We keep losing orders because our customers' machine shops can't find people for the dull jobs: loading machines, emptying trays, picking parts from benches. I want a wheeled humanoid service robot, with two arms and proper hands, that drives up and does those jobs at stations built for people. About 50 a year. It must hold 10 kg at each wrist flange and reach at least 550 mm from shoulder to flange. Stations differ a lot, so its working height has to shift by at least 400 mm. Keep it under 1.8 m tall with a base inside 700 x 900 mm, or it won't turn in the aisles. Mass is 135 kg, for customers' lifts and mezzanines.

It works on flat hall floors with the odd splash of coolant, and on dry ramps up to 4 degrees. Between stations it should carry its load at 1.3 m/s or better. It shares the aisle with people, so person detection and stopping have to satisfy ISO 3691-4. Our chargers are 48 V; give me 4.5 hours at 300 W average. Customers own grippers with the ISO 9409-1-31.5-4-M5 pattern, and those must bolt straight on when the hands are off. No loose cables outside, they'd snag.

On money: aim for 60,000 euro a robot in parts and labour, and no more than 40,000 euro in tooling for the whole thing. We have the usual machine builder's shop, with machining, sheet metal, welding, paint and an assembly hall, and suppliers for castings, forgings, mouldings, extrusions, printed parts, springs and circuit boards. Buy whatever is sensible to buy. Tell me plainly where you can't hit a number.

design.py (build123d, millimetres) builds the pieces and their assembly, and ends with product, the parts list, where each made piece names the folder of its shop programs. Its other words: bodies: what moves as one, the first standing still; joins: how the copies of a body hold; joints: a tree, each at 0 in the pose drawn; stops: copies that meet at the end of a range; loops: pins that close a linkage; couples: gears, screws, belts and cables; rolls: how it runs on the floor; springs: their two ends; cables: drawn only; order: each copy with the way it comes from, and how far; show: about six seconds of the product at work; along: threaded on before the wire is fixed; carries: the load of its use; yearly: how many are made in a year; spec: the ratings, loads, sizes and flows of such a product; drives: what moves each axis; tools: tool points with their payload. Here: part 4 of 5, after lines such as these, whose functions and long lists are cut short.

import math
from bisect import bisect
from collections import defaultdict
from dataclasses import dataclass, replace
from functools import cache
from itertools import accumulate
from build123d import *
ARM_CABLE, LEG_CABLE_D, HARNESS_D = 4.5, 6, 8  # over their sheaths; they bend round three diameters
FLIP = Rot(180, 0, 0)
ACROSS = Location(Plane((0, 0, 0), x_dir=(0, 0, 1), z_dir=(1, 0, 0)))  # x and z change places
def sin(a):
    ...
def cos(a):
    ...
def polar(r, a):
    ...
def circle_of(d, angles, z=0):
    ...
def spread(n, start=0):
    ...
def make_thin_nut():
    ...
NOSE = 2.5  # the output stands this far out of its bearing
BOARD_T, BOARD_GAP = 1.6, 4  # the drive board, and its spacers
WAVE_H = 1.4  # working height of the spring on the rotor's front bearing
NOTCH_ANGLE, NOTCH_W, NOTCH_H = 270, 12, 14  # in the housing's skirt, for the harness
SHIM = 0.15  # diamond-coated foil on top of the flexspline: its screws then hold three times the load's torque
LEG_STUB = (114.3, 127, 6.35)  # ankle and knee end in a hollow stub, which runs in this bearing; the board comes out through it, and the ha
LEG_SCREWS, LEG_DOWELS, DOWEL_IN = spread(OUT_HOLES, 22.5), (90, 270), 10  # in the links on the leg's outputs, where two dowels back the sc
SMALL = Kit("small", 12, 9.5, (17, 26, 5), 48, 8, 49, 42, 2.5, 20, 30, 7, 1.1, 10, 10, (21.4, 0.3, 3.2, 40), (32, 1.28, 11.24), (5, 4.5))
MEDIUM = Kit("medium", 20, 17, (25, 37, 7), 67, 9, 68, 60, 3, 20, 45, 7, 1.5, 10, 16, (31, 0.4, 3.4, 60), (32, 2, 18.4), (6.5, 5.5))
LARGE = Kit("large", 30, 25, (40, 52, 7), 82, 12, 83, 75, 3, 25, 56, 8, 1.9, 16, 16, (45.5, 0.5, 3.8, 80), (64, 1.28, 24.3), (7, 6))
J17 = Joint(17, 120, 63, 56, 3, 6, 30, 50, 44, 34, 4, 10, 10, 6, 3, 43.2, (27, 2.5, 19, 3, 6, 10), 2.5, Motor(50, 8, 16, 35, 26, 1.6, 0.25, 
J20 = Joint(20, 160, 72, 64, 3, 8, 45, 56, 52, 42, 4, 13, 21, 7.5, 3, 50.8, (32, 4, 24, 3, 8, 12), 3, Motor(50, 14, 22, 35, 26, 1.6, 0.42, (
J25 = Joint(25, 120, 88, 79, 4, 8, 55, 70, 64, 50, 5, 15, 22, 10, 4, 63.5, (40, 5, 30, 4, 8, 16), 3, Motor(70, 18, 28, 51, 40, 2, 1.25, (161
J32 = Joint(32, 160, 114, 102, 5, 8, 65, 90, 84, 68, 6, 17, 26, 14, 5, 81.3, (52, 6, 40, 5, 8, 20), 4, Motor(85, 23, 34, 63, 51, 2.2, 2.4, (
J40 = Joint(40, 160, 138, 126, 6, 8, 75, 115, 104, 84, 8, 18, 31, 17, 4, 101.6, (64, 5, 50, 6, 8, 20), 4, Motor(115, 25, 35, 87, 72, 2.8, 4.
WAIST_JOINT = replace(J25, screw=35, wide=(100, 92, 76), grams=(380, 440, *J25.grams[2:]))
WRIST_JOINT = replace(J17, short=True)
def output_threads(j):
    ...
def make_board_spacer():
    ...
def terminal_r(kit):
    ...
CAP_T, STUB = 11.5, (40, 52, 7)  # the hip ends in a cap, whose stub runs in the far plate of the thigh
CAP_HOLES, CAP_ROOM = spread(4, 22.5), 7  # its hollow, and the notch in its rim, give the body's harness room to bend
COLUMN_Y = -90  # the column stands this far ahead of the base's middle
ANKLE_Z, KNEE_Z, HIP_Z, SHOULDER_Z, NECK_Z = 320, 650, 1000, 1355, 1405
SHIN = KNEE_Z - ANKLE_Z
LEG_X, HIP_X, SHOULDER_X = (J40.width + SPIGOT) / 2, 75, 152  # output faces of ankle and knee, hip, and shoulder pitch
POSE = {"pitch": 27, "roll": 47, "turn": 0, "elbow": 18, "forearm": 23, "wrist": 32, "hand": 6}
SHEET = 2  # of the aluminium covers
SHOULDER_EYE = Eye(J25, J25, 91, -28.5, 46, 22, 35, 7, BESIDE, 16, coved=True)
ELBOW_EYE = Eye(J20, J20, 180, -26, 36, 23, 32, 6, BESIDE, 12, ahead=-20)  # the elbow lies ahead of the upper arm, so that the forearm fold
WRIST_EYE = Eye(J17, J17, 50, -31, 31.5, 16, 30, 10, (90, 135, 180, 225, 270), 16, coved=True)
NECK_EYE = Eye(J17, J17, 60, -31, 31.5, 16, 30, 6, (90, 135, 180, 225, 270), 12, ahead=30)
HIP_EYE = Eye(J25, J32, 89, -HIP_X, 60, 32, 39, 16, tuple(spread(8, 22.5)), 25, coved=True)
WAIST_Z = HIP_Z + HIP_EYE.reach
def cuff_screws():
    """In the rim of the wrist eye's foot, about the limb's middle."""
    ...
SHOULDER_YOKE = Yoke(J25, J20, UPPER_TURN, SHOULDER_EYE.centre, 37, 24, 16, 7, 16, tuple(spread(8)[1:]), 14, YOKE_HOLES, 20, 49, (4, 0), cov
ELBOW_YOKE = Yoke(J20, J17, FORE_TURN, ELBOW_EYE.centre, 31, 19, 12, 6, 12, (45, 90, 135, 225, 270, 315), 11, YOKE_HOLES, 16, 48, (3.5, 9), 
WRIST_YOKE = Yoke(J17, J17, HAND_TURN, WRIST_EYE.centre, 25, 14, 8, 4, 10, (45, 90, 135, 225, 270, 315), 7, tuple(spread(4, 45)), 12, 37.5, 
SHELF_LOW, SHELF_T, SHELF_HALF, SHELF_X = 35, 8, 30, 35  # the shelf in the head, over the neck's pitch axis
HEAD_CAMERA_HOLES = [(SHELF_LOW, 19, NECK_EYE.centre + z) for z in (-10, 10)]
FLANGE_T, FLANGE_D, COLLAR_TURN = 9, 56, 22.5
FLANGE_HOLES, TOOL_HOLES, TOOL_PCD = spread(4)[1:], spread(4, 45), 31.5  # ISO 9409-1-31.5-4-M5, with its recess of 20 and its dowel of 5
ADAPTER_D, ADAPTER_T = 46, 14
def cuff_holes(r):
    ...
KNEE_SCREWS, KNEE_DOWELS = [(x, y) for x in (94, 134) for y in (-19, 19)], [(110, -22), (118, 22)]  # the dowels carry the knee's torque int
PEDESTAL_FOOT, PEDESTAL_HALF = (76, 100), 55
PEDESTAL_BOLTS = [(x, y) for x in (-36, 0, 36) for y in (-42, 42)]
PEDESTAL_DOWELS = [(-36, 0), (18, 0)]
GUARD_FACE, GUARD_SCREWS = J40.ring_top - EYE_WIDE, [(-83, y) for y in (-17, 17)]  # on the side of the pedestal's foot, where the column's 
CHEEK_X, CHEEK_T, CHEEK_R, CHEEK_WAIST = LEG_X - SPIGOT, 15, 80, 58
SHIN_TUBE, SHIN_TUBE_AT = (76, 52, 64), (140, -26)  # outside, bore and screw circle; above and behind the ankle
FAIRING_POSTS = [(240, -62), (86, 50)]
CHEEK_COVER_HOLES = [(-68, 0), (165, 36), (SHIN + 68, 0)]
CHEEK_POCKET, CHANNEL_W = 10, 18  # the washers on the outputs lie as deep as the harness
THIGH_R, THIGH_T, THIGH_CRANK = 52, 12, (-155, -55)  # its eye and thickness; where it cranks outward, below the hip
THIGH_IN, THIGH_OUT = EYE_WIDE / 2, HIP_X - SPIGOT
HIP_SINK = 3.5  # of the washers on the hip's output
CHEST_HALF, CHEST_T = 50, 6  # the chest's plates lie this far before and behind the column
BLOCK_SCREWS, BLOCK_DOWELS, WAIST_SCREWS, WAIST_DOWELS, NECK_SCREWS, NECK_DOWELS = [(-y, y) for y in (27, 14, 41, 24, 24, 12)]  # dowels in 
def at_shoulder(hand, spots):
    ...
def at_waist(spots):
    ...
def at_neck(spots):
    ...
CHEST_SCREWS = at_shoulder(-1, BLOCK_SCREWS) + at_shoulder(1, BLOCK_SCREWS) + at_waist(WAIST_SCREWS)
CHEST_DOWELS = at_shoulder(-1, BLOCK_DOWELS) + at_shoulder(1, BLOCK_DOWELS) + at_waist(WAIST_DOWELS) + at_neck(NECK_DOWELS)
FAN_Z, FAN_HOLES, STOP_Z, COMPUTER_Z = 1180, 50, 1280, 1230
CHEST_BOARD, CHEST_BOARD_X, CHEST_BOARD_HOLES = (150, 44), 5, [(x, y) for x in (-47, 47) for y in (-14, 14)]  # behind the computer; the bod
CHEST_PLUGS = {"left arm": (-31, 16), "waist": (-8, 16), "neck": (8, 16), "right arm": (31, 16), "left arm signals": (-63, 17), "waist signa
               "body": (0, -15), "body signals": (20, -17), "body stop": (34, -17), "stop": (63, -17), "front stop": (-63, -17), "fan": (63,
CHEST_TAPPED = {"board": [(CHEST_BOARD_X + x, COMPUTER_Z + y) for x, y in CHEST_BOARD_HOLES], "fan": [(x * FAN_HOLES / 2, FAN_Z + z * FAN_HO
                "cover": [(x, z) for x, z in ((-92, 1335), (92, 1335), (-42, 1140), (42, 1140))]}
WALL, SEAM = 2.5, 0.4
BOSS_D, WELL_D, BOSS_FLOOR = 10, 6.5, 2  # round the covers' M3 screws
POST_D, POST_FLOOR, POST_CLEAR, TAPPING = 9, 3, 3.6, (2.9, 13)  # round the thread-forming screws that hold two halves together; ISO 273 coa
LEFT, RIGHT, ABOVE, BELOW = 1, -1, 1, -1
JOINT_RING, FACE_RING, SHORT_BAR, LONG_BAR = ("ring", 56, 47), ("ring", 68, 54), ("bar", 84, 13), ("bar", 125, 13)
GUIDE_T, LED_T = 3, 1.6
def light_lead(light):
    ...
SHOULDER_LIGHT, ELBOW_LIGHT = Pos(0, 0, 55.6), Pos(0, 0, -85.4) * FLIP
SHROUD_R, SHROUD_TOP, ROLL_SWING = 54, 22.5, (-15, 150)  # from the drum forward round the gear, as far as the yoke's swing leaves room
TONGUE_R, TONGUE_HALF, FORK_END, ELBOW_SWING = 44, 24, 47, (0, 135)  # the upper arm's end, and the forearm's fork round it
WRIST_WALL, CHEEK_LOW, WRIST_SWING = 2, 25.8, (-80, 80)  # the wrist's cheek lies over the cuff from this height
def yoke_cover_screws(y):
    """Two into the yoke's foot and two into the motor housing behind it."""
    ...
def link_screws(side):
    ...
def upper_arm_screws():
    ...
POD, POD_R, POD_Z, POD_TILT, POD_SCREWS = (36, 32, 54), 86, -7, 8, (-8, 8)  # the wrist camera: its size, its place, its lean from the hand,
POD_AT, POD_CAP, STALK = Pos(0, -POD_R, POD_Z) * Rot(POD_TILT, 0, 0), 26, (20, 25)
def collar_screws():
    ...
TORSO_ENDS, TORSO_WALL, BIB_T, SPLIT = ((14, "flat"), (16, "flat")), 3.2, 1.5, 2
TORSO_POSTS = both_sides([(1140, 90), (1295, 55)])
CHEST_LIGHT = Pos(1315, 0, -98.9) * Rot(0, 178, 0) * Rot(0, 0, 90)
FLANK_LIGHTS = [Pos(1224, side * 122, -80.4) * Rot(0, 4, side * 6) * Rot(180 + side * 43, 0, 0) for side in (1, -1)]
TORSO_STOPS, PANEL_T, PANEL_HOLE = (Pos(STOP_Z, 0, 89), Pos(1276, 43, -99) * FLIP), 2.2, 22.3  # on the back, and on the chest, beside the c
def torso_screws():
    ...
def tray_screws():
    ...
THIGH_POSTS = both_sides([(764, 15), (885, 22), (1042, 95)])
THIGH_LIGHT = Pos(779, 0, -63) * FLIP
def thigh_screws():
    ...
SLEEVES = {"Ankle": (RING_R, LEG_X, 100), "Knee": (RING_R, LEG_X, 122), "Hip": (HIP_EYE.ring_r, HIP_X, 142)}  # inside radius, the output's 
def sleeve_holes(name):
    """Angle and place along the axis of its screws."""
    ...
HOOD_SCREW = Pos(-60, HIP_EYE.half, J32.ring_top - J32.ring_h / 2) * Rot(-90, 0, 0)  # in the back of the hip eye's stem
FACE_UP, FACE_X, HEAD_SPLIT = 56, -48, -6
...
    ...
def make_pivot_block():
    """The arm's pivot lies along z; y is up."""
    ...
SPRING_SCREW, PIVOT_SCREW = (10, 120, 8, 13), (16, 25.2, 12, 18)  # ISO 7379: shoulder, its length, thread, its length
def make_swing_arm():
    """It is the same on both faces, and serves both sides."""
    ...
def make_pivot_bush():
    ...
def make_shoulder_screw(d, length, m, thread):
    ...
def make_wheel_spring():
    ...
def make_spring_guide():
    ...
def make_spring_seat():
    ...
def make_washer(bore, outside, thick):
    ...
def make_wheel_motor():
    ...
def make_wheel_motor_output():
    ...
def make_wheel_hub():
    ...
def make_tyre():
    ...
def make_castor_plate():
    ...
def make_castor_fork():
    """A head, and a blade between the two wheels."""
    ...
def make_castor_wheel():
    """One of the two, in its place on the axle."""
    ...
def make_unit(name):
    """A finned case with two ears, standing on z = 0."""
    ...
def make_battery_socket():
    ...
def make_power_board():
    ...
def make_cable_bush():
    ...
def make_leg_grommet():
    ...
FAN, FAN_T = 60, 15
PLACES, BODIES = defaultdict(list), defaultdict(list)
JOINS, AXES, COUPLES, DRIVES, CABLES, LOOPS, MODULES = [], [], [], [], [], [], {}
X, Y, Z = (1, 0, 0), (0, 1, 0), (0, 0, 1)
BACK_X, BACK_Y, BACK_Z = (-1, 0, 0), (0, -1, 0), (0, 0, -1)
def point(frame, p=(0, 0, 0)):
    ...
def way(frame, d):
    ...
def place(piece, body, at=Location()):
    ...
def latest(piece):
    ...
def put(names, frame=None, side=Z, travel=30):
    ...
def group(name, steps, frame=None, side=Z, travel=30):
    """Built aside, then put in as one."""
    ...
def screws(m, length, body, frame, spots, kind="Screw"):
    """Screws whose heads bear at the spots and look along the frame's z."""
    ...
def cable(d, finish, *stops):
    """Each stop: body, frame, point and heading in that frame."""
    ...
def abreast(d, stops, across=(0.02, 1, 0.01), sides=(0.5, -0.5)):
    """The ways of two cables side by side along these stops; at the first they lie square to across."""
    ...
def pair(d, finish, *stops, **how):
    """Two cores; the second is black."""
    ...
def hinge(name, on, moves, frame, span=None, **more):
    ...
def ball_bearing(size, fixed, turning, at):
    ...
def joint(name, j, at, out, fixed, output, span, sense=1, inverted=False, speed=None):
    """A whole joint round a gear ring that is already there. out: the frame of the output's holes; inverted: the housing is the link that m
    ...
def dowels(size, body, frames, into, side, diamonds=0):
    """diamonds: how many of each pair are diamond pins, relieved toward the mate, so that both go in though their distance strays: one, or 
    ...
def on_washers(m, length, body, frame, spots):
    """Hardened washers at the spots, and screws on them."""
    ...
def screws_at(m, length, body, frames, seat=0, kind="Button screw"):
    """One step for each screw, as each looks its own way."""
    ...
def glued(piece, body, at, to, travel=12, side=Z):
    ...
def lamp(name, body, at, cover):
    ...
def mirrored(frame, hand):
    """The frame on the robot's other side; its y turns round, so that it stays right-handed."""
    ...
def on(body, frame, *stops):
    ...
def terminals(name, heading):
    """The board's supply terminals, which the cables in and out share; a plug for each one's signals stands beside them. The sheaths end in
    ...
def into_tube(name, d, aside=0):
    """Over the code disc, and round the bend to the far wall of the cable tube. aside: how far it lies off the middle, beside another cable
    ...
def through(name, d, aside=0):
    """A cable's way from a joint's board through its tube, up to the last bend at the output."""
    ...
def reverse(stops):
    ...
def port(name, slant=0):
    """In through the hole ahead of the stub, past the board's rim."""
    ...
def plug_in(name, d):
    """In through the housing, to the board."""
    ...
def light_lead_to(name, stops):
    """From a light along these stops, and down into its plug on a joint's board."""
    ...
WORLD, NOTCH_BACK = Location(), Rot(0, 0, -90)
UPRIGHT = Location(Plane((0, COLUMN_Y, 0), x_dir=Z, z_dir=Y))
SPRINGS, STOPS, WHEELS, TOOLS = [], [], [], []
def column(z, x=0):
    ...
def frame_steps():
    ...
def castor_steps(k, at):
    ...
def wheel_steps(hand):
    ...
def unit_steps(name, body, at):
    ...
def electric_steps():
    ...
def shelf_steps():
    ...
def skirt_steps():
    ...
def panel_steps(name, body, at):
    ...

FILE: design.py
# ---------------------------------------------------------------- the leg
def column_joint(name, j, eye, notch, fixed, output, span, sleeve_at, **how):
    at = eye * Rot(0, 0, notch - NOTCH_ANGLE)
    out = eye * Rot(0, 0, LEG_SCREWS[0])
    sleeve, steps = name.capitalize(), joint(name, j, at, out, fixed, output, span, **how)
    steps.append(dowels("8x20", output, [out * Pos(*p[:2], -DOWEL_IN) for p in j.dowels], latest(f"Output bearing {j.size} inner"), Z, diamonds=2))
    if not j.width:
        steps += [put(place(f"Rear cap {j.size}", fixed, at), at, BACK_Z, 15), screws(j.m, 16, fixed, at * FLIP, circle_of(j.pcd, [-a for a in CAP_HOLES], CAP_T - j.rear - j.m - 0.5))]
    return [*steps, put(place(sleeve + " sleeve", fixed, sleeve_at), at, BACK_Z, 150),
            *screws_at(3, 8, fixed, [sleeve_at * Rot(0, 0, a) * Pos(SLEEVES[sleeve][0], 0, z) * Rot(0, 90, 0) for a, z in sleeve_holes(sleeve)], SHEET)]


def idle_side(piece, body, at, bearing, stubs):
    """The bearings are pressed onto the joints' stubs; the far plate slides over them."""
    plate, steps = place(piece, body, at), []
    for carrier, cap, seat in stubs:
        rings = ball_bearing(bearing, body, carrier, at * seat)
        JOINS.extend([[rings[0], plate, "glue"], [rings[1], cap, "press"]])
        steps.append(put(rings, at, Z, 12))
    return [*steps, put(plate, at, Z, 20)]


WAIST = column(HIP_Z, HIP_X) * Rot(0, 0, 180) * HIP_EYE.foot * Rot(0, 0, 90)


def leg_steps():
    ankle, knee, hip = column(ANKLE_Z, LEG_X), column(KNEE_Z, LEG_X) * Rot(0, 0, 180), column(HIP_Z, HIP_X) * Rot(0, 0, 180)
    near, far = column(ANKLE_Z, CHEEK_X), column(ANKLE_Z, -CHEEK_X) * FLIP
    foot = Pos(0, 0, ANKLE_Z - PEDESTAL_FOOT[1])
    pedestal, knee_eye = place("Pedestal", "base", ankle), place("Knee eye", "thigh", knee)
    knee_dowels = [dowels("8x20", "thigh", [column(KNEE_Z) * turn * Pos(*p, THIGH_IN - 11) for p in KNEE_DOWELS], knee_eye, Z) for turn in (Rot(), FLIP)]
    steps = [put(place("Shin drive cheek", "shin", near))]
    steps += group("ankle", [put(pedestal), dowels("8x20", "base", [foot * Pos(*p, -8) for p in pedestal_spots(PEDESTAL_DOWELS)], pedestal, BACK_Z, diamonds=1),
                             *column_joint("ankle", J40, ankle, 180, "base", "shin", (0, 80), column(ANKLE_Z), sense=-1, speed=45),
                             put(place("Ankle guard", "base", ankle), ankle, BACK_Z, 20), screws(3, 8, "base", ankle * FLIP, [(x, -y, 2 - GUARD_FACE) for x, y in GUARD_SCREWS], "Button screw")], near, BACK_Z, 15)
    steps += group("knee", [put(knee_eye), *knee_dowels, *column_joint("knee", J40, knee, 135, "thigh", "shin", (0, 150), column(KNEE_Z) * Rot(0, 0, 180), inverted=True)], near, BACK_Z, 15)
    steps += [*on_washers(8, 20, "shin", near, [(x + p[0], p[1], CHEEK_T - CHEEK_POCKET) for x in (0, SHIN) for p in circle_of(J40.out_pcd, LEG_SCREWS)]),
              put(place("Shin tube", "shin", column(ANKLE_Z) * Pos(*SHIN_TUBE_AT)), near, BACK_Z, 10), put(place("Shin fairing", "shin", column(ANKLE_Z)), near, BACK_Z, 150),
              *idle_side("Shin idle cheek", "shin", far, LEG_STUB, [("base", "Motor housing 40-1", Pos()), ("thigh", "Motor housing 40-2", Pos(SHIN, 0))])]
    for hand, at in ((1, near), (-1, far)):
        lid = at * Pos(0, 0, CHEEK_T) if hand > 0 else at * Pos(0, 0, CHEEK_T + SHEET) * FLIP
        steps += [screws(6, 20, "shin", at * Pos(SHIN_TUBE_AT[0], hand * SHIN_TUBE_AT[1]), circle_of(SHIN_TUBE[2], spread(4, 45), CHEEK_T - 6.5)),
                  screws(*TAPPING, "shin", at, [(x, hand * y, 4) for x, y in FAIRING_POSTS], "Tapping screw"),
                  put(place("Cheek cover", "shin", lid), at, Z, 10), screws(3, 8, "shin", at, [(x, hand * y, CHEEK_T + SHEET) for x, y in CHEEK_COVER_HOLES], "Button screw")]

    out = hip * HIP_EYE.foot
    pelvis = [put(place("Waist block", "torso", WAIST)), *joint("waist", WAIST_JOINT, WAIST, out * Rot(0, 0, 22.5), "torso", "pelvis", (-155, 155), sense=-1, inverted=True, speed=90),
              put(place("Hip eye", "pelvis", hip), out, Z, 10), screws(5, HIP_EYE.screw, "pelvis", out, circle_of(J25.out_pcd, HIP_EYE.holes, HIP_EYE.foot_t)),
              *column_joint("hip", J32, hip, 180, "pelvis", "thigh", (-80, 115), column(HIP_Z) * Rot(0, 0, 180), inverted=True),
              put(place("Hip hood", "pelvis", hip), hip, BACK_Z, 130), *screws_at(3, 8, "pelvis", [hip * HOOD_SCREW], BOSS_FLOOR)]
    near, far = column(HIP_Z), column(HIP_Z) * FLIP
    knee_screws = [(KNEE_Z - HIP_Z + x, y, THIGH_IN + 5) for x, y in KNEE_SCREWS]
    return steps + [put(place("Thigh drive plate", "thigh", near), near, Z, 10), screws(8, 20, "thigh", near, knee_screws), *group("pelvis", pelvis, near, BACK_Z, 15),
                    *on_washers(6, 20, "thigh", near, circle_of(J32.out_pcd, LEG_SCREWS, THIGH_OUT + THIGH_T - HIP_SINK)),
                    *idle_side("Thigh idle plate", "thigh", far, STUB, [("pelvis", "Rear cap 32-1", Pos(0, 0, THIGH_OUT))]), screws(8, 20, "thigh", far, knee_screws)]


# ---------------------------------------------------------------- the arms
ARM_RANGES = {"pitch": (-170, 170), "roll": ROLL_SWING, "turn": (-170, 170), "elbow": ELBOW_SWING, "forearm": (-170, 170), "wrist": WRIST_SWING, "hand": (-170, 170)}  # from the hanging arm
ARM_NAMES = {"pitch": "shoulder pitch", "roll": "shoulder roll", "turn": "upper arm turn", "elbow": "elbow", "forearm": "forearm turn", "wrist": "wrist pitch", "hand": "hand turn"}


def arm_frames(hand):
    """For each axis the frame of its gear ring, and that of the link on its output."""
    ring, frames = Location(Plane((SHOULDER_X, COLUMN_Y, SHOULDER_Z), x_dir=BACK_Y, z_dir=X)), {}
    turns = {"pitch": -POSE["pitch"], "roll": POSE["roll"] - 90, "turn": POSE["turn"] - 90, "elbow": -POSE["elbow"], "forearm": POSE["forearm"] - 90, "wrist": -POSE["wrist"], "hand": POSE["hand"] + 180}
    links = (SHOULDER_EYE.foot.inverse(), SHOULDER_YOKE.next, ELBOW_EYE.foot.inverse(), ELBOW_YOKE.next, WRIST_EYE.foot.inverse(), WRIST_YOKE.next, Pos())
    for (axis, turn), link in zip(turns.items(), links):
        out = ring * Rot(0, 0, turn)
        frames[axis], ring = (mirrored(ring, hand), mirrored(out, hand)), out * link
    return frames


def eye_steps(piece, e, body, out, at):
    return [put(place(piece, body, at), out, Z, 10), screws(e.turn.out_m, e.screw, body, out, circle_of(e.turn.out_pcd, e.holes, e.foot_t))]


def yoke_screws(y, body, out):
    return screws(y.bend.out_m, y.screw, body, out, circle_of(y.bend.out_pcd, y.holes, y.seat))


def cover_steps(pieces, body, at, screwed, reach):
    names = [place(piece, body, at) for piece in pieces]
    return [put(names[0], at, Z, reach), put(names[1], at, BACK_Z, reach), *screws_at(3, 8, body, [at * f for f in screwed], BOSS_FLOOR)], names


def finger_steps(name, carrier, mount, knuckle, bend):
    """The root is driven from the palm; a rod across both joints curls the tip."""
    root, tip, link, middle = name, name + " tip", name + " rod", knuckle * Pos(PHALANX[0], 0, 0)
    parts = [place("Finger root", root, knuckle), place("Finger tip", tip, middle), place("Finger rod", link, knuckle)]
    hinge(root, carrier, root, knuckle, (0, bend))
    hinge(tip, root, tip, middle)
    hinge(link, carrier, link, knuckle * Pos(*ROD_PINS[0]))
    LOOPS.append({"between": [link, tip], "at": point(knuckle, ROD_PINS[1]), "axis": way(knuckle, Z)})
    DRIVES.append({"joint": root, "by": [mount, parts[0]], "rated": 1, "peak": 1.5, "speed": 200})
    return parts


def hand_steps(hand, side, body, out):
    collar = out * Rot(0, 0, 0 if hand == LEFT else 180)
    flange, palm_at = collar * Rot(0, 0, -COLLAR_TURN), out * Pos(0, 0, FLANGE_T) * ACROSS
    adapter, pod, thumb = flange * Pos(0, 0, FLANGE_T), collar * POD_AT, side + " thumb swivel"
    thumb_at = palm_at * Pos(THUMB_AT.position.X, hand * THUMB_AT.position.Y, THUMB_AT.position.Z)
    parts = [place(side.capitalize() + " palm", body, palm_at), place("Thumb swivel", thumb, thumb_at)]
    hinge(thumb, body, thumb, thumb_at * Rot(0, -90 * hand, 0), (0, 80))
    DRIVES.append({"joint": thumb, "by": parts[:2], "rated": 1, "peak": 1.5, "speed": 120})
    for finger, (x, y, fan) in KNUCKLES.items():
        parts += finger_steps(f"{side} {finger}", body, parts[0], palm_at * knuckle_frame(x, hand * y, hand * fan), FINGER_BEND)
    parts += finger_steps(side + " thumb", thumb, parts[1], thumb_at * THUMB_KNUCKLE, THUMB_BEND)
    TOOLS.append({"on": (tool := place("Tool flange", body, flange)), "at": point(adapter), "payload_kg": 10})
    camera = [put(place("Wrist collar", body, collar)), put(place("Wrist camera", body, pod), pod, Z, 20), screws(3, 8, body, pod * FLIP, [(x, 0, BOSS_FLOOR) for x in POD_SCREWS], "Button screw")]
    lead, coax = abreast(1, through(f"{side} hand turn", ARM_CABLE, 1.1), way(out, Z), (1.1, -2.3))  # the hand's lead is arm cable, as the arm's fuse is its only one
    cable(2, "black rubber", *coax, *on(body, collar, ((0, -2.5, -1.5), Z), ((0, -8.5, FLANGE_T / 2), BACK_Y), ((0, (POD[1] / 2 - (FLANGE_T / 2 - POD_Z) * sin(POD_TILT)) / cos(POD_TILT) - POD_R, FLANGE_T / 2), BACK_Y)))
    cable(ARM_CABLE, "black rubber", *lead, *on(body, collar, ((0, 1.2, 0), Z)), *on(body, adapter, ((0, 0, ADAPTER_T + 6), Z)))
    return [put(tool, out, Z, 10), screws(4, 10, body, flange, circle_of(J17.out_pcd, FLANGE_HOLES, 4)), *group(side + " collar", camera, out, Z, 40),
            *screws_at(3, 8, body, [collar * f for f in collar_screws()], BOSS_FLOOR),
            *group(side + " adapter", [put(plate := place("Hand adapter", body, adapter)), dowels("5x10", body, [adapter * Pos(TOOL_PCD / 2, 0, -4)], plate, BACK_Z)], out, Z, 10),
            screws(5, 16, body, adapter, circle_of(TOOL_PCD, TOOL_HOLES, ADAPTER_T - 5.5)), put(parts, out, Z, 25),
            *screws_at(3, 8, body, [adapter * f for f in cuff_holes(ADAPTER_D / 2 + 0.05)], BOSS_FLOOR)]


def arm_steps(hand):
    side, frames = "left" if hand == LEFT else "right", arm_frames(hand)
    links = ["torso", *(f"{side} {link}" for link in ("shoulder", "upper arm", "elbow", "forearm", "wrist", "hand carrier", "hand"))]
    senses = {"pitch": -hand, "elbow": -hand, "wrist": -hand}

    def axis(key, j, turn=Rot(), out=None):
        k = list(frames).index(key)
        span = tuple(end - POSE[key] for end in ARM_RANGES[key])
        return joint(f"{side} {ARM_NAMES[key]}", j, frames[key][0] * turn, out or frames[key][1], links[k], links[k + 1], span, senses.get(key, hand))

    def yoke_steps(piece, y, before, key, holes=None):
        """The next joint is built on the bench, screwed to the yoke, and goes on with it."""
        body, out, at, j = links[list(frames).index(key)], frames[before][1], frames[key][0], y.turn
        steps = [put(place(f"Gear ring {j.size}", body, at)), *axis(key, j, out=holes), put(place(piece, body, out), at, BACK_Z, 10),
                 screws(j.yoked[1], y.foot_screw, body, at * FLIP, circle_of(j.yoked[0], y.foot_holes, y.foot_t - j.rear))]
        if key != "hand":
            steps.append(glued(f"Trim ring {j.size}", body, at, latest(f"Output bearing {j.size} outer"), 25))
        return [*group(body, steps, out, Z, 10), yoke_screws(y, body, out)]

    def link_steps(half, name):
        at = frames["roll"][0] * Pos(0, 0, SHOULDER_EYE.centre)
        return [put(place(f"{side.capitalize()} link {name} cover", links[1], at), at, (0, 0, half), 100), *screws_at(3, 8, links[1], [at * f for f in link_screws(half)], BOSS_FLOOR)]

    middle = {key: frames[key][1] * Pos(0, 0, y.centre) for key, y in (("roll", SHOULDER_YOKE), ("elbow", ELBOW_YOKE), ("wrist", WRIST_YOKE))}
    upper = frames["elbow"][0] * Pos(0, 0, ELBOW_EYE.centre) * (Rot() if hand == LEFT else FLIP)
    steps = [put(place("Joint block", "torso", frames["pitch"][0])), *axis("pitch", J25, Rot(0, 0, 90 + 90 * hand)),
             *eye_steps("Shoulder eye", SHOULDER_EYE, links[1], frames["pitch"][1], frames["roll"][0]), *axis("roll", J25, NOTCH_BACK),
             *link_steps(ABOVE, "front"), *yoke_steps("Shoulder yoke", SHOULDER_YOKE, "roll", "turn")]
    more, covers = cover_steps([f"{side.capitalize()} shoulder {half} cover" for half in ("front", "rear")], links[2], middle["roll"], yoke_cover_screws(SHOULDER_YOKE), 100)
    steps += more + lamp("Ring light", links[2], middle["roll"] * SHOULDER_LIGHT, covers[0]) + link_steps(BELOW, "rear")
    steps += [*eye_steps("Elbow eye", ELBOW_EYE, links[3], frames["turn"][1], upper * Pos(0, 0, -ELBOW_EYE.centre)), *axis("elbow", J20, NOTCH_BACK),
              *cover_steps(["Upper arm cover A", "Upper arm cover B"], links[3], upper, upper_arm_screws(), 90)[0], *yoke_steps("Elbow yoke", ELBOW_YOKE, "elbow", "forearm")]
    more, covers = cover_steps(["Forearm outer cover", "Forearm inner cover"], links[4], middle["elbow"], yoke_cover_screws(ELBOW_YOKE), 90)
    steps += more + lamp("Ring light", links[4], middle["elbow"] * ELBOW_LIGHT, covers[1])
    steps += [*eye_steps("Wrist eye", WRIST_EYE, links[5], frames["forearm"][1], frames["wrist"][0]), *axis("wrist", WRIST_JOINT, NOTCH_BACK),
              *cover_steps(["Cuff rear cover", "Cuff front cover"], links[5], frames["wrist"][0] * Pos(0, 0, WRIST_EYE.centre), cuff_screws(), 60)[0],
              *yoke_steps("Wrist yoke", WRIST_YOKE, "wrist", "hand", frames["hand"][1] * Rot(0, 0, -COLLAR_TURN)),
              *cover_steps(["Wrist outer cover", "Wrist inner cover"], links[6], middle["wrist"], yoke_cover_screws(WRIST_YOKE), 60)[0], *hand_steps(hand, side, links[7], frames["hand"][1])]
    arm_cables(hand, side, links, frames, middle)
    return group(side + " arm", steps, WORLD, BACK_Y, 20)


def cable_r(j):
    """Where the cable lies along a housing: in the groove, or on the outside."""
    return j.d / 2 + (-ARM_CABLE / 2 if j.kit is SMALL else ARM_CABLE / 2 + 0.3)


def along_housing(name, body, eye, start):
    """From where a cable leaves an eye, along the housing of its joint, and into the notch."""
    j = MODULES[name][0]
    return on(body, eye, ((-cable_r(j), 0, start), BACK_Z), ((-cable_r(j), 0, j.rear + NOTCH_H + 2 * (j is J25)), BACK_Z)) + terminals(name, (-1, 0, -0.2))


def arm_cables(hand, side, links, frames, middle):
    name, d, bend = {key: f"{side} {title}" for key, title in ARM_NAMES.items()}, ARM_CABLE, 3 * ARM_CABLE
    for k, before, key, e in ((1, "pitch", "roll", SHOULDER_EYE), (5, "forearm", "wrist", WRIST_EYE)):
        eye = frames[key][0]
        cable(d, "black rubber", *through(name[before], d), *on(links[k], eye, ((-cable_r(e.bend) - bend, 0, e.centre), X)), *along_housing(name[key], links[k], eye, e.centre - bend))
    eye, z = frames["elbow"][0], J20.ring_low - 5
    y, (back, aside) = -ELBOW_EYE.ahead * hand, polar(bend, 29 * hand)
    cable(d, "black rubber", *through(name["turn"], d), *on(links[3], eye, ((-150, y, ELBOW_EYE.centre), X), ((-100, y, z), X), ((-cable_r(J20) - back, aside, z), (back, -aside, 0))),
          *along_housing(name["elbow"], links[3], eye, z - bend))
    for k, (key, after, y) in enumerate((("roll", "turn", SHOULDER_YOKE), ("elbow", "forearm", ELBOW_YOKE), ("wrist", "hand", WRIST_YOKE))):
        body, x, z = links[2 * k + 2], y.cable_x, y.blade_t / 2 + 0.5
        cable(d, "black rubber", *through(name[key], d), *on(body, frames[key][1], ((-1.5, 0, z - bend), Z), ((bend - 1.5, 0, z), X), ((x - bend, 0, z), X), ((x, 0, z - bend), BACK_Z)),
              *on(body, frames[after][0], ((8, -11, y.turn.rear - 3), (-0.8, -0.8, 0.7))), *terminals(name[after], (0.7, -0.5, 0.7)))
    x = light_lead(JOINT_RING)[0]
    for k, key, after, y, light, sign in ((2, "roll", "turn", SHOULDER_YOKE, SHOULDER_LIGHT, 1), (4, "elbow", "forearm", ELBOW_YOKE, ELBOW_LIGHT, -1)):
        z = light.position.Z - sign * (GUIDE_T + LED_T)
        light_lead_to(name[after], on(links[k], middle[key], ((x, 0, z), (0, 0, -sign)), ((x + 4, 0, z - sign * 4), X), ((y.root - 10, 0, z - sign * 8), (1, 0, -sign)),
                                      ((y.root - 1.2, 3.8, sign * 30), (0, 0, -sign)), ((y.root + 4, 4, sign * 14), X)))


# ---------------------------------------------------------------- chest, neck and head
NECK = Location(Plane((0, COLUMN_Y, NECK_Z), x_dir=BACK_Y, z_dir=Z))
NOD = NECK * Rot(0, 0, 90) * NECK_EYE.foot.inverse()
HEAD_AT = Location(Plane(point(NOD, (FACE_UP, 0, NECK_EYE.centre)), x_dir=Y, z_dir=Z))


def chest_plate(side):
    """Its frame on the inner face, and on the outer one, looking outward."""
    inner = Location(Plane((0, COLUMN_Y + side * CHEST_HALF, 0), x_dir=(-side, 0, 0), z_dir=(0, side, 0)))
    return inner, inner * Pos(0, 0, CHEST_T)


CHEST_BOARD_AT = Pos(CHEST_BOARD_X, COLUMN_Y + BOARD_GAP - CHEST_HALF, COMPUTER_Z) * Rot(90, 0, 0) * Rot(0, 180, 0)


def chest_board_steps(front):
    at = CHEST_BOARD_AT
    return [put(place("Chest plate", "torso", front)), put([place("Board spacer", "torso", at * Pos(*p, -BOARD_GAP)) for p in CHEST_BOARD_HOLES], at, Z, 10),
            put(place("Chest board", "torso", at), at, Z, 10), screws(3, 10, "torso", at, [(*p, BOARD_T) for p in CHEST_BOARD_HOLES])]


def chest_steps():
    (rear, behind), (front, before) = chest_plate(1), chest_plate(-1)
    fan = behind * Pos(0, FAN_Z, 0)
    neck = [put(place("Neck block", "torso", NECK)), *joint("neck turn", J17, NECK, NECK * Rot(0, 0, 90), "torso", "neck", (-90, 90), speed=120)]
    spine = [put(plate := place("Chest plate", "torso", rear)), dowels("5x10", "torso", [behind * Pos(*p, -10) for p in CHEST_DOWELS], plate, BACK_Z, diamonds=1)]
    steps = [*group("rear plate", spine, rear, Z, 10), screws(8, 20, "torso", behind, at_waist(WAIST_SCREWS)), *group("neck", neck, WORLD, BACK_Y, 20), screws(4, 12, "torso", behind, at_neck(NECK_SCREWS)),
             *(step for hand in (LEFT, RIGHT) for step in (*arm_steps(hand), screws(8, 20, "torso", behind, at_shoulder(-hand, BLOCK_SCREWS)))),
             *group("front plate", chest_board_steps(front), front, Z, 10), screws(8, 20, "torso", before, CHEST_SCREWS), screws(4, 12, "torso", before, at_neck(NECK_SCREWS)),
             *unit_steps("Chest computer", "torso", before * Pos(0, COMPUTER_Z, 0)), put(blower := [place("Fan frame", "torso", fan), place("Fan rotor", "fan", fan)], fan, Z, 10),
             screws(4, 20, "torso", behind, [(*p, FAN_T) for p in CHEST_TAPPED["fan"]]),
             put(place("Neck tray", "torso", UPRIGHT), WORLD, Z, 30), *screws_at(3, 8, "torso", [UPRIGHT * f for f in tray_screws()], BOSS_FLOOR)]
    hinge("fan", "torso", "fan", fan)
    DRIVES.append({"joint": "fan", "by": blower, "rated": 0.003, "peak": 0.006, "speed": 24000})
    face, back = place("Chest cover", "torso", UPRIGHT), place("Back cover", "torso", UPRIGHT)
    chest = [put(face), glued("Bib", "torso", UPRIGHT, face, 120, BACK_Z), *(step for at in (CHEST_LIGHT, *FLANK_LIGHTS) for step in lamp("Short light", "torso", UPRIGHT * at, face)),
             *panel_steps("Stop button", "torso", UPRIGHT * TORSO_STOPS[1])]
    return steps + [*group("back cover", [put(back), *panel_steps("Stop button", "torso", UPRIGHT * TORSO_STOPS[0])], UPRIGHT, Z, 110), *screws_at(3, 8, "torso", [UPRIGHT * f for f in torso_screws()], BOSS_FLOOR),
                    *group("chest cover", chest, UPRIGHT, BACK_Z, 110), screws(*TAPPING, "torso", UPRIGHT, [(*p, SPLIT + POST_FLOOR) for p in TORSO_POSTS], "Tapping screw")]


def thigh_cover_steps():
    front = place("Thigh front cover", "thigh", UPRIGHT)
    return [put(place("Thigh rear cover", "thigh", UPRIGHT), UPRIGHT, Z, 90), *screws_at(3, 8, "thigh", [UPRIGHT * f for f in thigh_screws()], BOSS_FLOOR), put(front, UPRIGHT, BACK_Z, 90),
            screws(*TAPPING, "thigh", UPRIGHT, [(*p, SPLIT + POST_FLOOR) for p in THIGH_POSTS], "Tapping screw"), *lamp("Long light", "thigh", UPRIGHT * THIGH_LIGHT, front)]


def head_steps():
    camera = Location(Plane(point(NOD, (SHELF_LOW + SHELF_T, HEAD_CAMERA_HOLES[0][1], NECK_EYE.centre)), x_dir=BACK_X, z_dir=Z))
    carrier = [put(place("Head yoke", "head", NOD)), put(place("Head camera", "head", camera), WORLD, Z, 10), screws(3, 12, "head", camera * FLIP, [(x, 0, SHELF_T) for x in (-10, 10)])]
    front, rear, face = place("Head front cover", "head", HEAD_AT), place("Head rear cover", "head", HEAD_AT), HEAD_AT * FACE
    return [*eye_steps("Neck eye", NECK_EYE, "neck", NECK * Rot(0, 0, 90), NOD), *joint("neck nod", J17, NOD * NOTCH_BACK, NOD, "neck", "head", (-30, 45), speed=120),
            *group("head yoke", carrier, NOD, Z, 90), yoke_screws(WRIST_YOKE, "head", NOD), put(front, WORLD, BACK_Y, 60),
            *group("back of the head", [put(rear), glued("Speaker", "head", HEAD_AT * SPEAKER, rear, 110, BACK_Z)], WORLD, Y, 120), *screws_at(3, 8, "head", [HEAD_AT * f for f in head_screws()], BOSS_FLOOR),
            *lamp("Face light", "head", face, front), glued("Visor", "head", face * Pos(0, 0, -GUIDE_T), front), glued("Camera window", "head", face * Pos(0, 0, -GUIDE_T), front)]


def robot_steps():
    socket = Pos(0, SOCKET_Y, FLOOR[1])
    steps = [*frame_steps(), *(step for k, at in enumerate(CASTORS, 1) for step in castor_steps(k, at)),
             put(place("Battery socket", "base", socket), WORLD, Y, 300), screws(4, 16, "base", socket * FLIP, [(*p, FLOOR[1] - FLOOR[0]) for p in SOCKET_HOLES], "Button screw"),
             *electric_steps(), *wheel_steps(LEFT), *wheel_steps(RIGHT), *shelf_steps(),
             *group("leg", leg_steps(), WORLD, Z, 140), screws(10, 40, "base", Pos(0, 0, TUNNEL_TOP - PLATE) * FLIP, [(x, -y, 0) for x, y in pedestal_spots(PEDESTAL_BOLTS)])]
    deck = [put(place("Deck", "base")) | {"path": [[0, 0, 105], [0, -600, 0]]}, screws(4, 10, "base", WORLD, [(*p, DECK[1]) for p in PILLARS], "Button screw")]
    return steps + thigh_cover_steps() + chest_steps() + head_steps() + skirt_steps() + deck

# ---------------------------------------------------------------- the harness
def column_cables():
    """The leg's cable goes from board to board; the body's harness runs beside it, unbroken, to the chest."""
    near, up, down = column(ANKLE_Z, CHEEK_X), X, BACK_X
    bend, z, aside = 3 * HARNESS_D, CHEEK_T - HARNESS_D / 2 - 0.5, -SIDE_BY_SIDE[1]

    def chest_plug(name):
        return on("torso", CHEST_BOARD_AT, ((*CHEST_PLUGS[name], BOARD_T), Z))

    def past_board(name):
        j, at, fixed, _ = MODULES[name]
        return on(fixed, at * Rot(0, 0, NOTCH_ANGLE), ((j.kit.board_d / 2 - 2, 0, j.board_low - HARNESS_D / 2 - 1), (-1, 0, -0.45)))

    def both(stops, across=X):
        """The leg's cable, and the harness."""
        return abreast(1, stops, across, SIDE_BY_SIDE)

    rise = on("base", WORLD, ((LEG_CABLE[0], -150, 165), (0, 1, 0.1)), ((*LEG_CABLE, TUNNEL_TOP - PLATE - 2), Z), ((*LEG_CABLE, TUNNEL_TOP - PLATE + GROMMET[1]), Z)) + port("ankle")
    channel = [((-5, 0, z - bend), Z), ((bend - 5, 0, z), X), ((52, 0, z), X), ((118, SHIN_TUBE_AT[1], z), X), ((190, SHIN_TUBE_AT[1], z), X), ((260, 0, z), X), ((SHIN + 5 - bend, 0, z), X), ((SHIN + 5, 0, z - bend), BACK_Z)]
    shin = both(rise + past_board("ankle") + into_tube("ankle", HARNESS_D, aside) + on("shin", near, *channel))
    knee = [reverse(run) for run in both(port("knee", 0.4) + past_board("knee") + into_tube("knee", HARNESS_D, aside))]
    thigh = on("thigh", UPRIGHT, ((730, -48, 54), (1, 0.15, -0.15)), ((790, -44, 47), (1, 0.4, -0.1)), ((828, 0, 45), (0.6, 1, 0)), ((868, 52, 43), (1, 0.6, 0)), ((935, 78, 42), (1, 0.5, -0.1)),
               ((968, 94, 31), (1, 0.2, -0.8)), ((HIP_Z - 13.5, 95, 13.5), (1, 0, -1)), ((HIP_Z + 3.5, 95 - bend, -3.5), BACK_Y))
    thigh = [reverse(run) for run in both(reverse(thigh), (0, -1, 1))]
    hip = [reverse(run) for run in both(into_tube("hip", HARNESS_D, aside))]
    start = {plug: on("base", WORLD, (board_point(plug), Z), ((PLUGS[plug][0] - 22, -195, 135), (-0.6, 1, 1))) for plug in ("leg", "body")}
    cable(LEG_CABLE_D, "black rubber", *start["leg"], *shin[0][:len(rise)], *terminals("ankle", (-1, 0, -0.4)))
    cable(LEG_CABLE_D, "black rubber", *terminals("ankle", (-1, 0, -0.4)), *shin[0][len(rise) + 1:], *knee[0][:2], *reverse(terminals("knee", (-1, 0, -0.4))))
    cable(LEG_CABLE_D, "black rubber", *reverse(terminals("knee", (-1, 0, -0.4))), *knee[0][3:], *thigh[0], *hip[0], *reverse(terminals("hip", (-1, 0, -0.4))))
    over, side = HIP_Z + 65.5, HIP_X + J32.rear - 2.5  # it arches over the hip's housing, into the waist
    cable(HARNESS_D, "grey rubber", *start["body"], *shin[1], *knee[1], *thigh[1], *hip[1],
          *on("pelvis", UPRIGHT, ((over - bend, side, 0), up), ((over, side + bend, 0), Y), ((over, 3 - bend, 0), Y), ((over + bend, 3, 0), up)),
          *on("torso", UPRIGHT, ((WAIST_Z - J25.tube_low, 0, 0), up), ((COMPUTER_Z - 8, CHEST_BOARD_X, -bend), (-0.3, 0, -1))), *reverse(chest_plug("body")))
    down_the_thigh = on("thigh", UPRIGHT, ((735, -40, 44), up), ((800, -34, 38), (1, 0.2, -0.5)), ((822, -30, -30), (0.2, 0.5, -1))) + light_end("thigh", THIGH_LIGHT, LONG_BAR)
    round_the_board = [on("thigh", MODULES["knee"][1] * Rot(0, 0, a), ((LARGE.disc_d / 2 + 3, 0, J40.board_low - 7), Y))[0] for a in range(NOTCH_ANGLE + 25, 400, 45)]
    light_lead_to("knee", reverse(down_the_thigh) + [(body, frame * Pos(0, 0, 5.5), *way_in) for body, frame, *way_in in port("knee", 0.4)] + round_the_board)

    d, case = ARM_CABLE, COMPUTER_Z + UNITS["Chest computer"][1] / 2
    branches = {"waist": (((COMPUTER_Z + 10, 16, -10), (-0.6, 0, 1)), terminals("waist", Z)), "neck": (((STOP_Z, -terminal_r(SMALL), -12), up), terminals("neck turn", Z)),
                **{side + " arm": (((SHOULDER_Z - 60, hand * 39, 0), up), plug_in(side + " shoulder pitch", d)) for hand, side in ((LEFT, "left"), (RIGHT, "right"))}}
    for name, (stop, end) in branches.items():  # the signal cores come from a plug of their own, and run on inside the supply's sheath
        fork = on("torso", UPRIGHT, stop)
        cable(d, "black rubber", *chest_plug(name), *fork, *end)
        cable(2.5, "grey rubber", *chest_plug(name + " signals"), *fork, *end)
    for plug, x in (("computer", 12), ("body signals", -14)):  # supply and CAN; Ethernet and the cameras' coax
        cable(3, "black rubber", *chest_plug(plug), *on("torso", UPRIGHT, ((COMPUTER_Z + 5, 1.6 * x, -20), up), ((case + 10, 1.5 * x, -34), (1, 0, -0.6)), ((case + 18, x, -54), BACK_Z), ((case, x, -69), down)))
    pair(2.5, "yellow plastic", *chest_plug("stop"), *on("torso", UPRIGHT, ((1250, -35, 0), (1, 1, 1)), ((STOP_Z, 0, 42), Z)))
    pair(2.5, "yellow plastic", *chest_plug("front stop"), *on("torso", UPRIGHT, ((1238, 78, -28), up), (point(TORSO_STOPS[1], (0, 0, -47)), BACK_Z)))
    pair(1.2, "red plastic", *chest_plug("fan"), *on("torso", UPRIGHT, ((1258, -34, 44), (1, 0, 1)), ((1250, -24, 62), down), ((FAN_Z + FAN / 2, -20, 62), down)))
    pair(1, "white plastic", *on("torso", UPRIGHT, ((case, 24, -69), up), ((1300, 24, -78), up)), *light_end("torso", CHEST_LIGHT, SHORT_BAR))
    for hand, at in zip((LEFT, RIGHT), FLANK_LIGHTS):
        pair(1, "white plastic", *on("torso", UPRIGHT, ((case, hand * 45, -69), up), ((case + 10, hand * 85, -64), (0, hand, 0))), *light_end("torso", at, SHORT_BAR))

    cable(d, "black rubber", *through("neck turn", d), *on("neck", NOD, ((-53, -NECK_EYE.ahead, NECK_EYE.centre), X), ((-38, -8, -36), (0.4, 1, -0.7))), *along_housing("neck nod", "neck", NOD, -58))
    cable(d, "black rubber", *through("neck nod", d), *on("head", NOD, ((-1.5, 0, -1.5), Z), ((12, 0, 12), X), ((45, 0, 12), X), ((55, 8, 3), (0.3, 1, -1)), ((FACE_UP, 17, -10), BACK_Z)))
    pair(1, "white plastic", *on("head", HEAD_AT, ((-8, 0, 0), X), ((60, 6, 0), X), ((HEAD_ROWS[-1][0] - WALL - 3.5, 12, 0), X)))
    pair(1, "white plastic", *on("head", HEAD_AT, ((-20, -21, 6), BACK_Y)), *light_end("head", UPRIGHT.inverse() * HEAD_AT * FACE, FACE_RING))


def light_end(body, at, light):
    x, y, z = light_lead(light)
    return on(body, UPRIGHT * at, ((x, y, z - 5), Z), ((x, y, z), Z))


def board_point(plug):
    x, y = (PLUGS | LIGHT_PLUGS)[plug]
    return x, POWER_BOARD_Y + y, FLOOR[1] + BOARD_GAP + BOARD_T


def base_cables():
    def unit_top(name, along=0, out=0):
        piece, side, y, z = ON_TUNNEL[name]
        long, wide, high = UNITS[piece]
        return side * (TUNNEL_HALF + high / 2 + out), y + along, z + (long if y == UPRIGHT_Y else wide) / 2

    def unit_face(name, along, up):
        piece, side, y, z = ON_TUNNEL[name]
        return side * (TUNNEL_HALF + UNITS[piece][2]), y + along, z + up

    def to_board(d, finish, start, heading, lane, plug, lay=cable, via=()):
        """Forward in a lane beside the well, and down to the power board."""
        across, z = lane
        run = via or [((across, start[1] - 45, z), BACK_Y)] * (start[1] > -100)
        lay(d, finish, *on("base", WORLD, (start, heading), *run, ((across, -190, z), BACK_Y), ((*board_point(plug)[:2], 150), BACK_Z), (board_point(plug), BACK_Z)))

    def hop(d, finish, a, b, rise):
        cable(d, finish, *on("base", WORLD, (a, Z), (((a[0] + b[0]) / 2, (a[1] + b[1]) / 2, rise), (b[0] - a[0], b[1] - a[1], 0)), (b, BACK_Z)))

    def round_the_well(z, out):
        """From the left lane to the right one."""
        return [((out, -160, z), BACK_Y), ((0, -50 - out, z), BACK_X), ((-out, -160, z), Y)]

    socket, (y, z) = FLOOR[1] + 40, BATTERY_LEAD
    cable(5, "red plastic", *on("base", WORLD, ((10, SOCKET_Y + 9, socket), Z), ((50, y + 4, z), (1, -0.2, 0)), ((76, y, z), X), ((TUNNEL_HALF + 2, y, z), X), ((TUNNEL_HALF + 19, y + 8, UPPER_ROW - 11), (0.3, 0, 1))))
    cable(5, "black plastic", *on("base", WORLD, ((0, SOCKET_Y + 5, socket - 10), BACK_Y), ((0, -170, socket + 10), BACK_Y), (board_point("battery"), BACK_Z)))
    cable(3, "grey rubber", *on("base", WORLD, ((12, SOCKET_Y + 5, socket - 10), BACK_Y), ((14, -170, socket + 5), BACK_Y), ((36, -275, 95), BACK_Y), (board_point("battery signals"), BACK_Z)))
    hop(5, "red plastic", unit_top("fuse", 18), unit_top("first contactor", -10), 208)
    hop(2, "red plastic", unit_top("precharge", -15), unit_top("first contactor", 10, 16), 202)
    hop(2, "red plastic", unit_top("precharge", -5), unit_top("first contactor", -10, 16), 214)
    to_board(5, "red plastic", unit_top("first contactor", 10), Z, (140, 222), "battery")
    to_board(5, "red plastic", unit_top("second contactor", -10), Z, (124, 230), "contactor")
    to_board(5, "red plastic", unit_top("second contactor", 10), Z, (132, 230), "joints")
    to_board(5, "red plastic", unit_top("fuse", -15), Z, (122, 222), "feed")
    to_board(4, "black rubber", unit_top("converter"), Z, (121, 200), "converter")
    to_board(3, "black rubber", unit_top("computer", -20), Z, (-122, 222), "computer")
    to_board(4, "black rubber", unit_top("safety", -30), Z, (-132, 230), "safety")
    to_board(2.5, "white plastic", unit_top("resistor"), Z, (-114, 195), "resistor", pair)
    for hand, side in ((LEFT, "left"), (RIGHT, "right")):
        for d, finish, plug, along, x in ((4, "black rubber", " wheel", -30, 166), (3, "yellow plastic", " wheel signals", -14, 174)):
            to_board(d, finish, unit_face(side + " wheel", along, 15), (hand, 0, 0), (hand * (x - 10), 180), side + plug, via=[((hand * x, 10, 150), (0, -1, 1)), ((hand * x, -50, 180), BACK_Y)])
        cable(4, "orange plastic", *on("base", WORLD, (unit_face(side + " wheel", -30, -15), (hand, 0, 0)), ((hand * 160, 18, 80), BACK_Y)), *on(side + " swing arm", WORLD, ((hand * 160, AXLE_Y + GEAR_D / 2, WHEEL_D / 2), BACK_Y)))
    for hand, lane in ((LEFT, [((178, -110, 200), (0, -1, 0.4)), *round_the_well(226, 174)]), (RIGHT, [])):  # each wheel's speed, to the safety controller
        cable(4, "yellow plastic", *on(("left" if hand == LEFT else "right") + " swing arm", WORLD, ((hand * 186, AXLE_Y, (WHEEL_D + GEAR_D) / 2), Z)),
              *on("base", WORLD, *lane, ((2.5 * hand - 177.5, 40, 226), Y), ((2.5 * hand - 177.5, 150, 226), Y), (unit_top("safety", 6 * hand - 20, 16), BACK_Z)))
    for k, name in enumerate(("first contactor", "second contactor", "precharge")):  # their coils and mirror contacts, to the safety controller
        end = unit_top(name, 12, -8)
        cable(2.5, "yellow plastic", *on("base", WORLD, (end, Z), ((112, end[1] - 40, 246 + 3 * k), BACK_Y), *round_the_well(246 + 3 * k, 148), ((-148, 150, 246 + 3 * k), Y), (unit_top("safety", 8 * k - 18), BACK_Z)))

    lidar = [((0, LIDAR_Y, BAND[1] + PILLAR_H), BACK_Z), ((0, LIDAR_Y, SHELF_Z - 22), BACK_Z)]
    data, supply = abreast(3.2, on("base", WORLD, *lidar))
    cable(3, "black rubber", *supply, *on("base", WORLD, (board_point("lidar"), BACK_Z)))
    cable(3, "green rubber", *data, *on("base", WORLD, ((-70, -222, 232), (-1, 0.4, 0)), ((-140, -150, 236), Y), ((-140, -20, 236), Y), (unit_top("computer", -50, 12), BACK_Z)))
    cable(3, "green rubber", *on("base", WORLD, (board_point("body signals"), Z), ((-100, -240, 180), (-0.3, 0.5, 1)), ((-112, -160, 232), Y), ((-112, -10, 232), Y), (unit_top("computer", -40, -12), BACK_Z)))
    hop(3, "green rubber", unit_top("safety", -38, -10), unit_top("computer", 55, -12), 214)
    cable(3, "black rubber", *on("base", WORLD, ((-30, 29.5 - BASE_END, CAMERA_Z), Y), ((-150, -215, 228), (-0.3, 1, 0)), ((-156, -40, 228), Y), (unit_top("computer", -30, 18), BACK_Z)))
    for finish, unit, along, z in (("black rubber", "safety", 10, 0), ("green rubber", "computer", 20, -5)):  # each scanner: supply, safety outputs and the choice of its field; its scans
        cable(3, finish, *on("base", WORLD, (point(SCANNERS[0], (40, 0, z - 30)), (1, 1, 0)), ((-166, -120, 240 + z), Y), ((-166, ON_TUNNEL[unit][2] - 40, 240 + z), Y), (unit_top(unit, along, 15), BACK_Z)))
        cable(3, finish, *on("base", WORLD, (point(SCANNERS[1], (-40, 0, z - 14)), (-1, -1, 0)), *round_the_well(260 + z, 158), ((-158, ON_TUNNEL[unit][2] - 30, 260 + z), Y), (unit_top(unit, along + 12, 15), BACK_Z)))
    for z, out, at, along in ((264, 152, on_bow(PANEL["stop"], POST_HOLES[2]), 32), (241, 153, on_bow(*RELEASE), 39)):
        pair(2.5, "yellow plastic", *on("base", at, ((0, 0, -47), BACK_Z)), *on("base", WORLD, ((out, 170, z), BACK_Y), *round_the_well(z, out), ((-out, 200, z), Y), (unit_top("safety", along), BACK_Z)))
    for name, lane in (("switch", (-162, 208)), ("charge", (-170, 206))):
        to_board(2.5, "red plastic", point(on_bow(PANEL[name], POST_HOLES[2]), (0, 0, -47)), BACK_Y, lane, name, pair, [((lane[0] - 8, 190, 216), BACK_Y), ((lane[0] - 8, 100, lane[1]), BACK_Y)])
    for x, y in ((1, 1), (1, -1), (-1, 1), (-1, -1)):
        start, end = (x * BASE_W / 2, y * (GLOW_TO + 8), SKIRT[1] - 3.5), board_point((x, y))
        along = [((x * 190, GLOW_TO - 40, 195), BACK_Y), ((x * 184, -150, 195), BACK_Y)] if y > 0 else []
        pair(1, "white plastic", *on("base", WORLD, (start, (-x, 0, 0)), ((x * 285, *start[1:]), (-x, 0, 0)), *along, ((x * 150, -235, 180), (-x, -0.5, -0.5)), (end, BACK_Z)))


BODIES["base"] = []
ORDER = robot_steps()
column_cables()
base_cables()
def made(folder, material, finish, **more):
    return {"folder": folder, "material": material, "finish": finish, **more}


def bought(name, material, finish, grams, **more):
    return {"bought": name, "material": material, "finish": finish, "grams": grams, **more}


AL, HARD_AL, STEEL = "aluminium 6061-T6", "aluminium 7075-T6", "mild steel S235"
BRAKES = {SMALL: (0.6, 75, 12), MEDIUM: (1.5, 170, 24), LARGE: (5, 320, 50)}  # N m, grams of body and disc


def joint_pieces(j):
    size, m = j.size, j.motor
    # The circular splines are ordered with the outside and the screw circle of their joints, and the wave generators with a plain bore and a flat.
    gear = f"strain wave reducer, hollow {'short ' * (j.ring_h < 20)}{'high-torque ' * (size > 25)}cup set {size}, {j.ratio} to 1, {j.rating[0]} N m average, {j.rating[1]} N m peak"
    rollers = f"sealed crossed roller output bearing {j.kit.tube_d} x {j.race[0]} x {j.bearing_h + NOSE}"
    motor = f"frameless torque motor {m.d} x {m.stack}, bore {m.bore}, {m.torque} N m, 48 V"
    return {f"Output bearing {j.race_name} outer": bought(rollers, "bearing steel", "blackened steel", j.grams[0]),
            f"Output bearing {j.race_name} inner": bought(rollers, "bearing steel", "ground steel", j.grams[1], threads=output_threads(j)),
            f"Output seal {j.race_name}": bought(rollers, "rubber NBR", "black rubber", 3),
            f"Circular spline {size}": bought(gear, "cast iron", "blackened steel", j.grams[2]),
            f"Flexspline {size}": bought(gear, "alloy steel", "bright steel", j.grams[3]),
            f"Wave generator {size}": bought(gear, "bearing steel", "bright steel", j.grams[4]),
            f"Friction shim {size}": bought(f"diamond-coated friction shim {j.boss[0]} x {j.kit.tube_d} x {SHIM}", "spring steel, nickel", "nickel", round((j.boss[0] ** 2 - j.kit.tube_d**2) / 1300, 1)),
            f"Stator {size}": bought(motor, "laminated silicon steel", "steel", m.grams[0]),
            f"Winding {size}": bought(motor, "copper, potted", "copper", m.grams[1]),
            f"Rotor {size}": bought(motor, "steel ring with neodymium magnets", "nickel", m.grams[2]),
            j.housing_name: made(j.housing_name.lower().replace(" ", "_"), AL, "black anodised aluminium"),
            f"Bearing plate {size}": made(f"bearing_plate_{size}", AL, "black anodised aluminium"),
            f"Rotor shaft {size}": made(f"rotor_shaft_{size}", "alloy steel 42CrMo4", "blackened steel"),
            f"Cable tube {size}": made(f"cable_tube_{size}", HARD_AL, "aluminium"),
            f"Gear ring {size}": made(f"gear_ring_{size}", AL, "aluminium")}


def kit_pieces(kit):
    torque, body, disc = BRAKES[kit]
    brake, bearing = f"spring-applied brake {torque} N m, 24 V 4 W, bore {kit.hub}, {kit.brake_d} x {kit.brake_h}", "Bearing {}x{}x{}".format(*kit.bearing)
    balls = {SMALL: {"bought": "BEARING 6803"}, MEDIUM: {"bought": "BEARING 6805"}, LARGE: bought("thin section bearing 40 x 52 x 7, radial, sealed, 3.4 kN", "bearing steel", "ground steel", 16)}[kit]
    (bore, thick, free, push), tracks = kit.wave, "nonius, {} pole pairs, poles {} wide".format(*kit.code)
    spring = f"wave spring washer {kit.bearing[1] - 0.4} x {bore} x {thick}, free height {free}, {push} N at {WAVE_H}"
    return {f"Brake {kit.name}": bought(brake, STEEL, "zinc steel", body), f"Brake disc {kit.name}": bought(brake, "steel hub, lined disc", "black linings", disc),
            f"Wave spring {kit.name}": bought(spring, "spring steel", "bright steel", round(((kit.bearing[1] - 0.4) ** 2 - bore**2) * thick / 162, 1)),
            f"Motor code disc {kit.name}": bought(f"magnetic code disc {kit.disc_d} x {kit.disc_bores[0]:g}, {tracks}", "stainless steel 430", "dark grey", round((kit.disc_d**2 - kit.hub**2) / 85)),
            f"Output code disc {kit.name}": bought(f"magnetic code disc {kit.disc_d} x {kit.disc_bores[1]:g}, with a puller groove, {tracks}", "stainless steel 430", "dark grey", round((kit.disc_d**2 - kit.tube_d**2) / 90)),
            f"Drive board {kit.name}": made(f"drive_board_{kit.name}", "FR4", "green"), bearing + " outer": balls, bearing + " inner": balls}


def screw_pieces():
    standards = {"Screw": "ISO4762", "Button screw": "ISO7380", "Tapping screw": "TAPPING", "Dowel": "ISO2338", "Washer": "ISO7089"}
    return {name: {"bought": f"{standards[kind]} {size}", "finish": "blackened steel" if kind == "Screw" else "zinc steel"} for name in PLACES for kind, _, size in [name.rpartition(" ")] if kind in standards}


def copies(name, piece):
    return [at * piece for at in PLACES[name]]


if __name__ == "__main__":
    assembly = Compound(children=[
        *copies("Floor plate", make_floor_plate()),  # Floor plate
        *copies("Tunnel", make_tunnel()),  # Tunnel
        *copies("Pedestal pad", make_pedestal_pad()),  # Pedestal pad
        *copies("Castor hat", make_castor_hat()),  # Castor hat
        *copies("Pivot block", make_pivot_block()),  # Pivot block
        *copies("Castor plate", make_castor_plate()),  # Castor plate
        *copies("Castor fork", make_castor_fork()),  # Castor fork
        *copies("Castor wheel", make_castor_wheel()),  # Castor wheel
        *copies("Swing arm", make_swing_arm()),  # Swing arm
        *copies("Pivot bush", make_pivot_bush()),  # Pivot bush
        *copies("Wheel motor", make_wheel_motor()),  # Wheel motor
        *copies("Wheel motor output", make_wheel_motor_output()),  # Wheel motor output
        *copies("Wheel hub", make_wheel_hub()),  # Wheel hub
        *copies("Tyre", make_tyre()),  # Tyre
        *copies("Wheel spring", make_wheel_spring()),  # Wheel spring
        *copies("Pivot screw", make_shoulder_screw(*PIVOT_SCREW)),  # Pivot screw
        *copies("Spring washer", make_washer(*TOP_WASHER)),  # Spring washer
        *copies("Spring seat", make_spring_seat()),  # Spring seat
        *copies("Spring guide", make_spring_guide()),  # Spring guide
        *copies("Spring screw", make_shoulder_screw(*SPRING_SCREW)),  # Spring screw
        *copies("Lock nut", make_thin_nut()),  # Lock nut
        *copies("Battery socket", make_battery_socket()),  # Battery socket
        *copies("Cable bush", make_cable_bush()),  # Cable bush
        *copies("Wheel driver", make_unit("Wheel driver")),  # Wheel driver
        *copies("Main fuse", make_unit("Main fuse")),  # Main fuse
        *copies("Contactor", make_unit("Contactor")),  # Contactor
        *copies("Converter", make_unit("Converter")),  # Converter
        *copies("Base computer", make_unit("Base computer")),  # Base computer
        *copies("Safety controller", make_unit("Safety controller")),  # Safety controller
        *copies("Brake resistor", make_unit("Brake resistor")),  # Brake resistor
        *copies("Precharge resistor", make_unit("Precharge resistor")),  # Precharge resistor
        *copies("Board spacer", make_board_spacer()),  # Board spacer
        *copies("Power board", make_power_board()),  # Power board
        *copies("Shelf", make_shelf()),  # Shelf
        *copies("Left well wall", make_well_wall(LEFT)),  # Left well wall
        *copies("Right well wall", make_well_wall(RIGHT)),  # Right well wall
        *copies("Well floor", make_well_floor()),  # Well floor
        *copies("Drain pipe", make_drain_pipe()),  # Drain pipe
        *copies("Leg grommet", make_leg_grommet()),  # Leg grommet
        *copies("Post", make_post()),  # Post
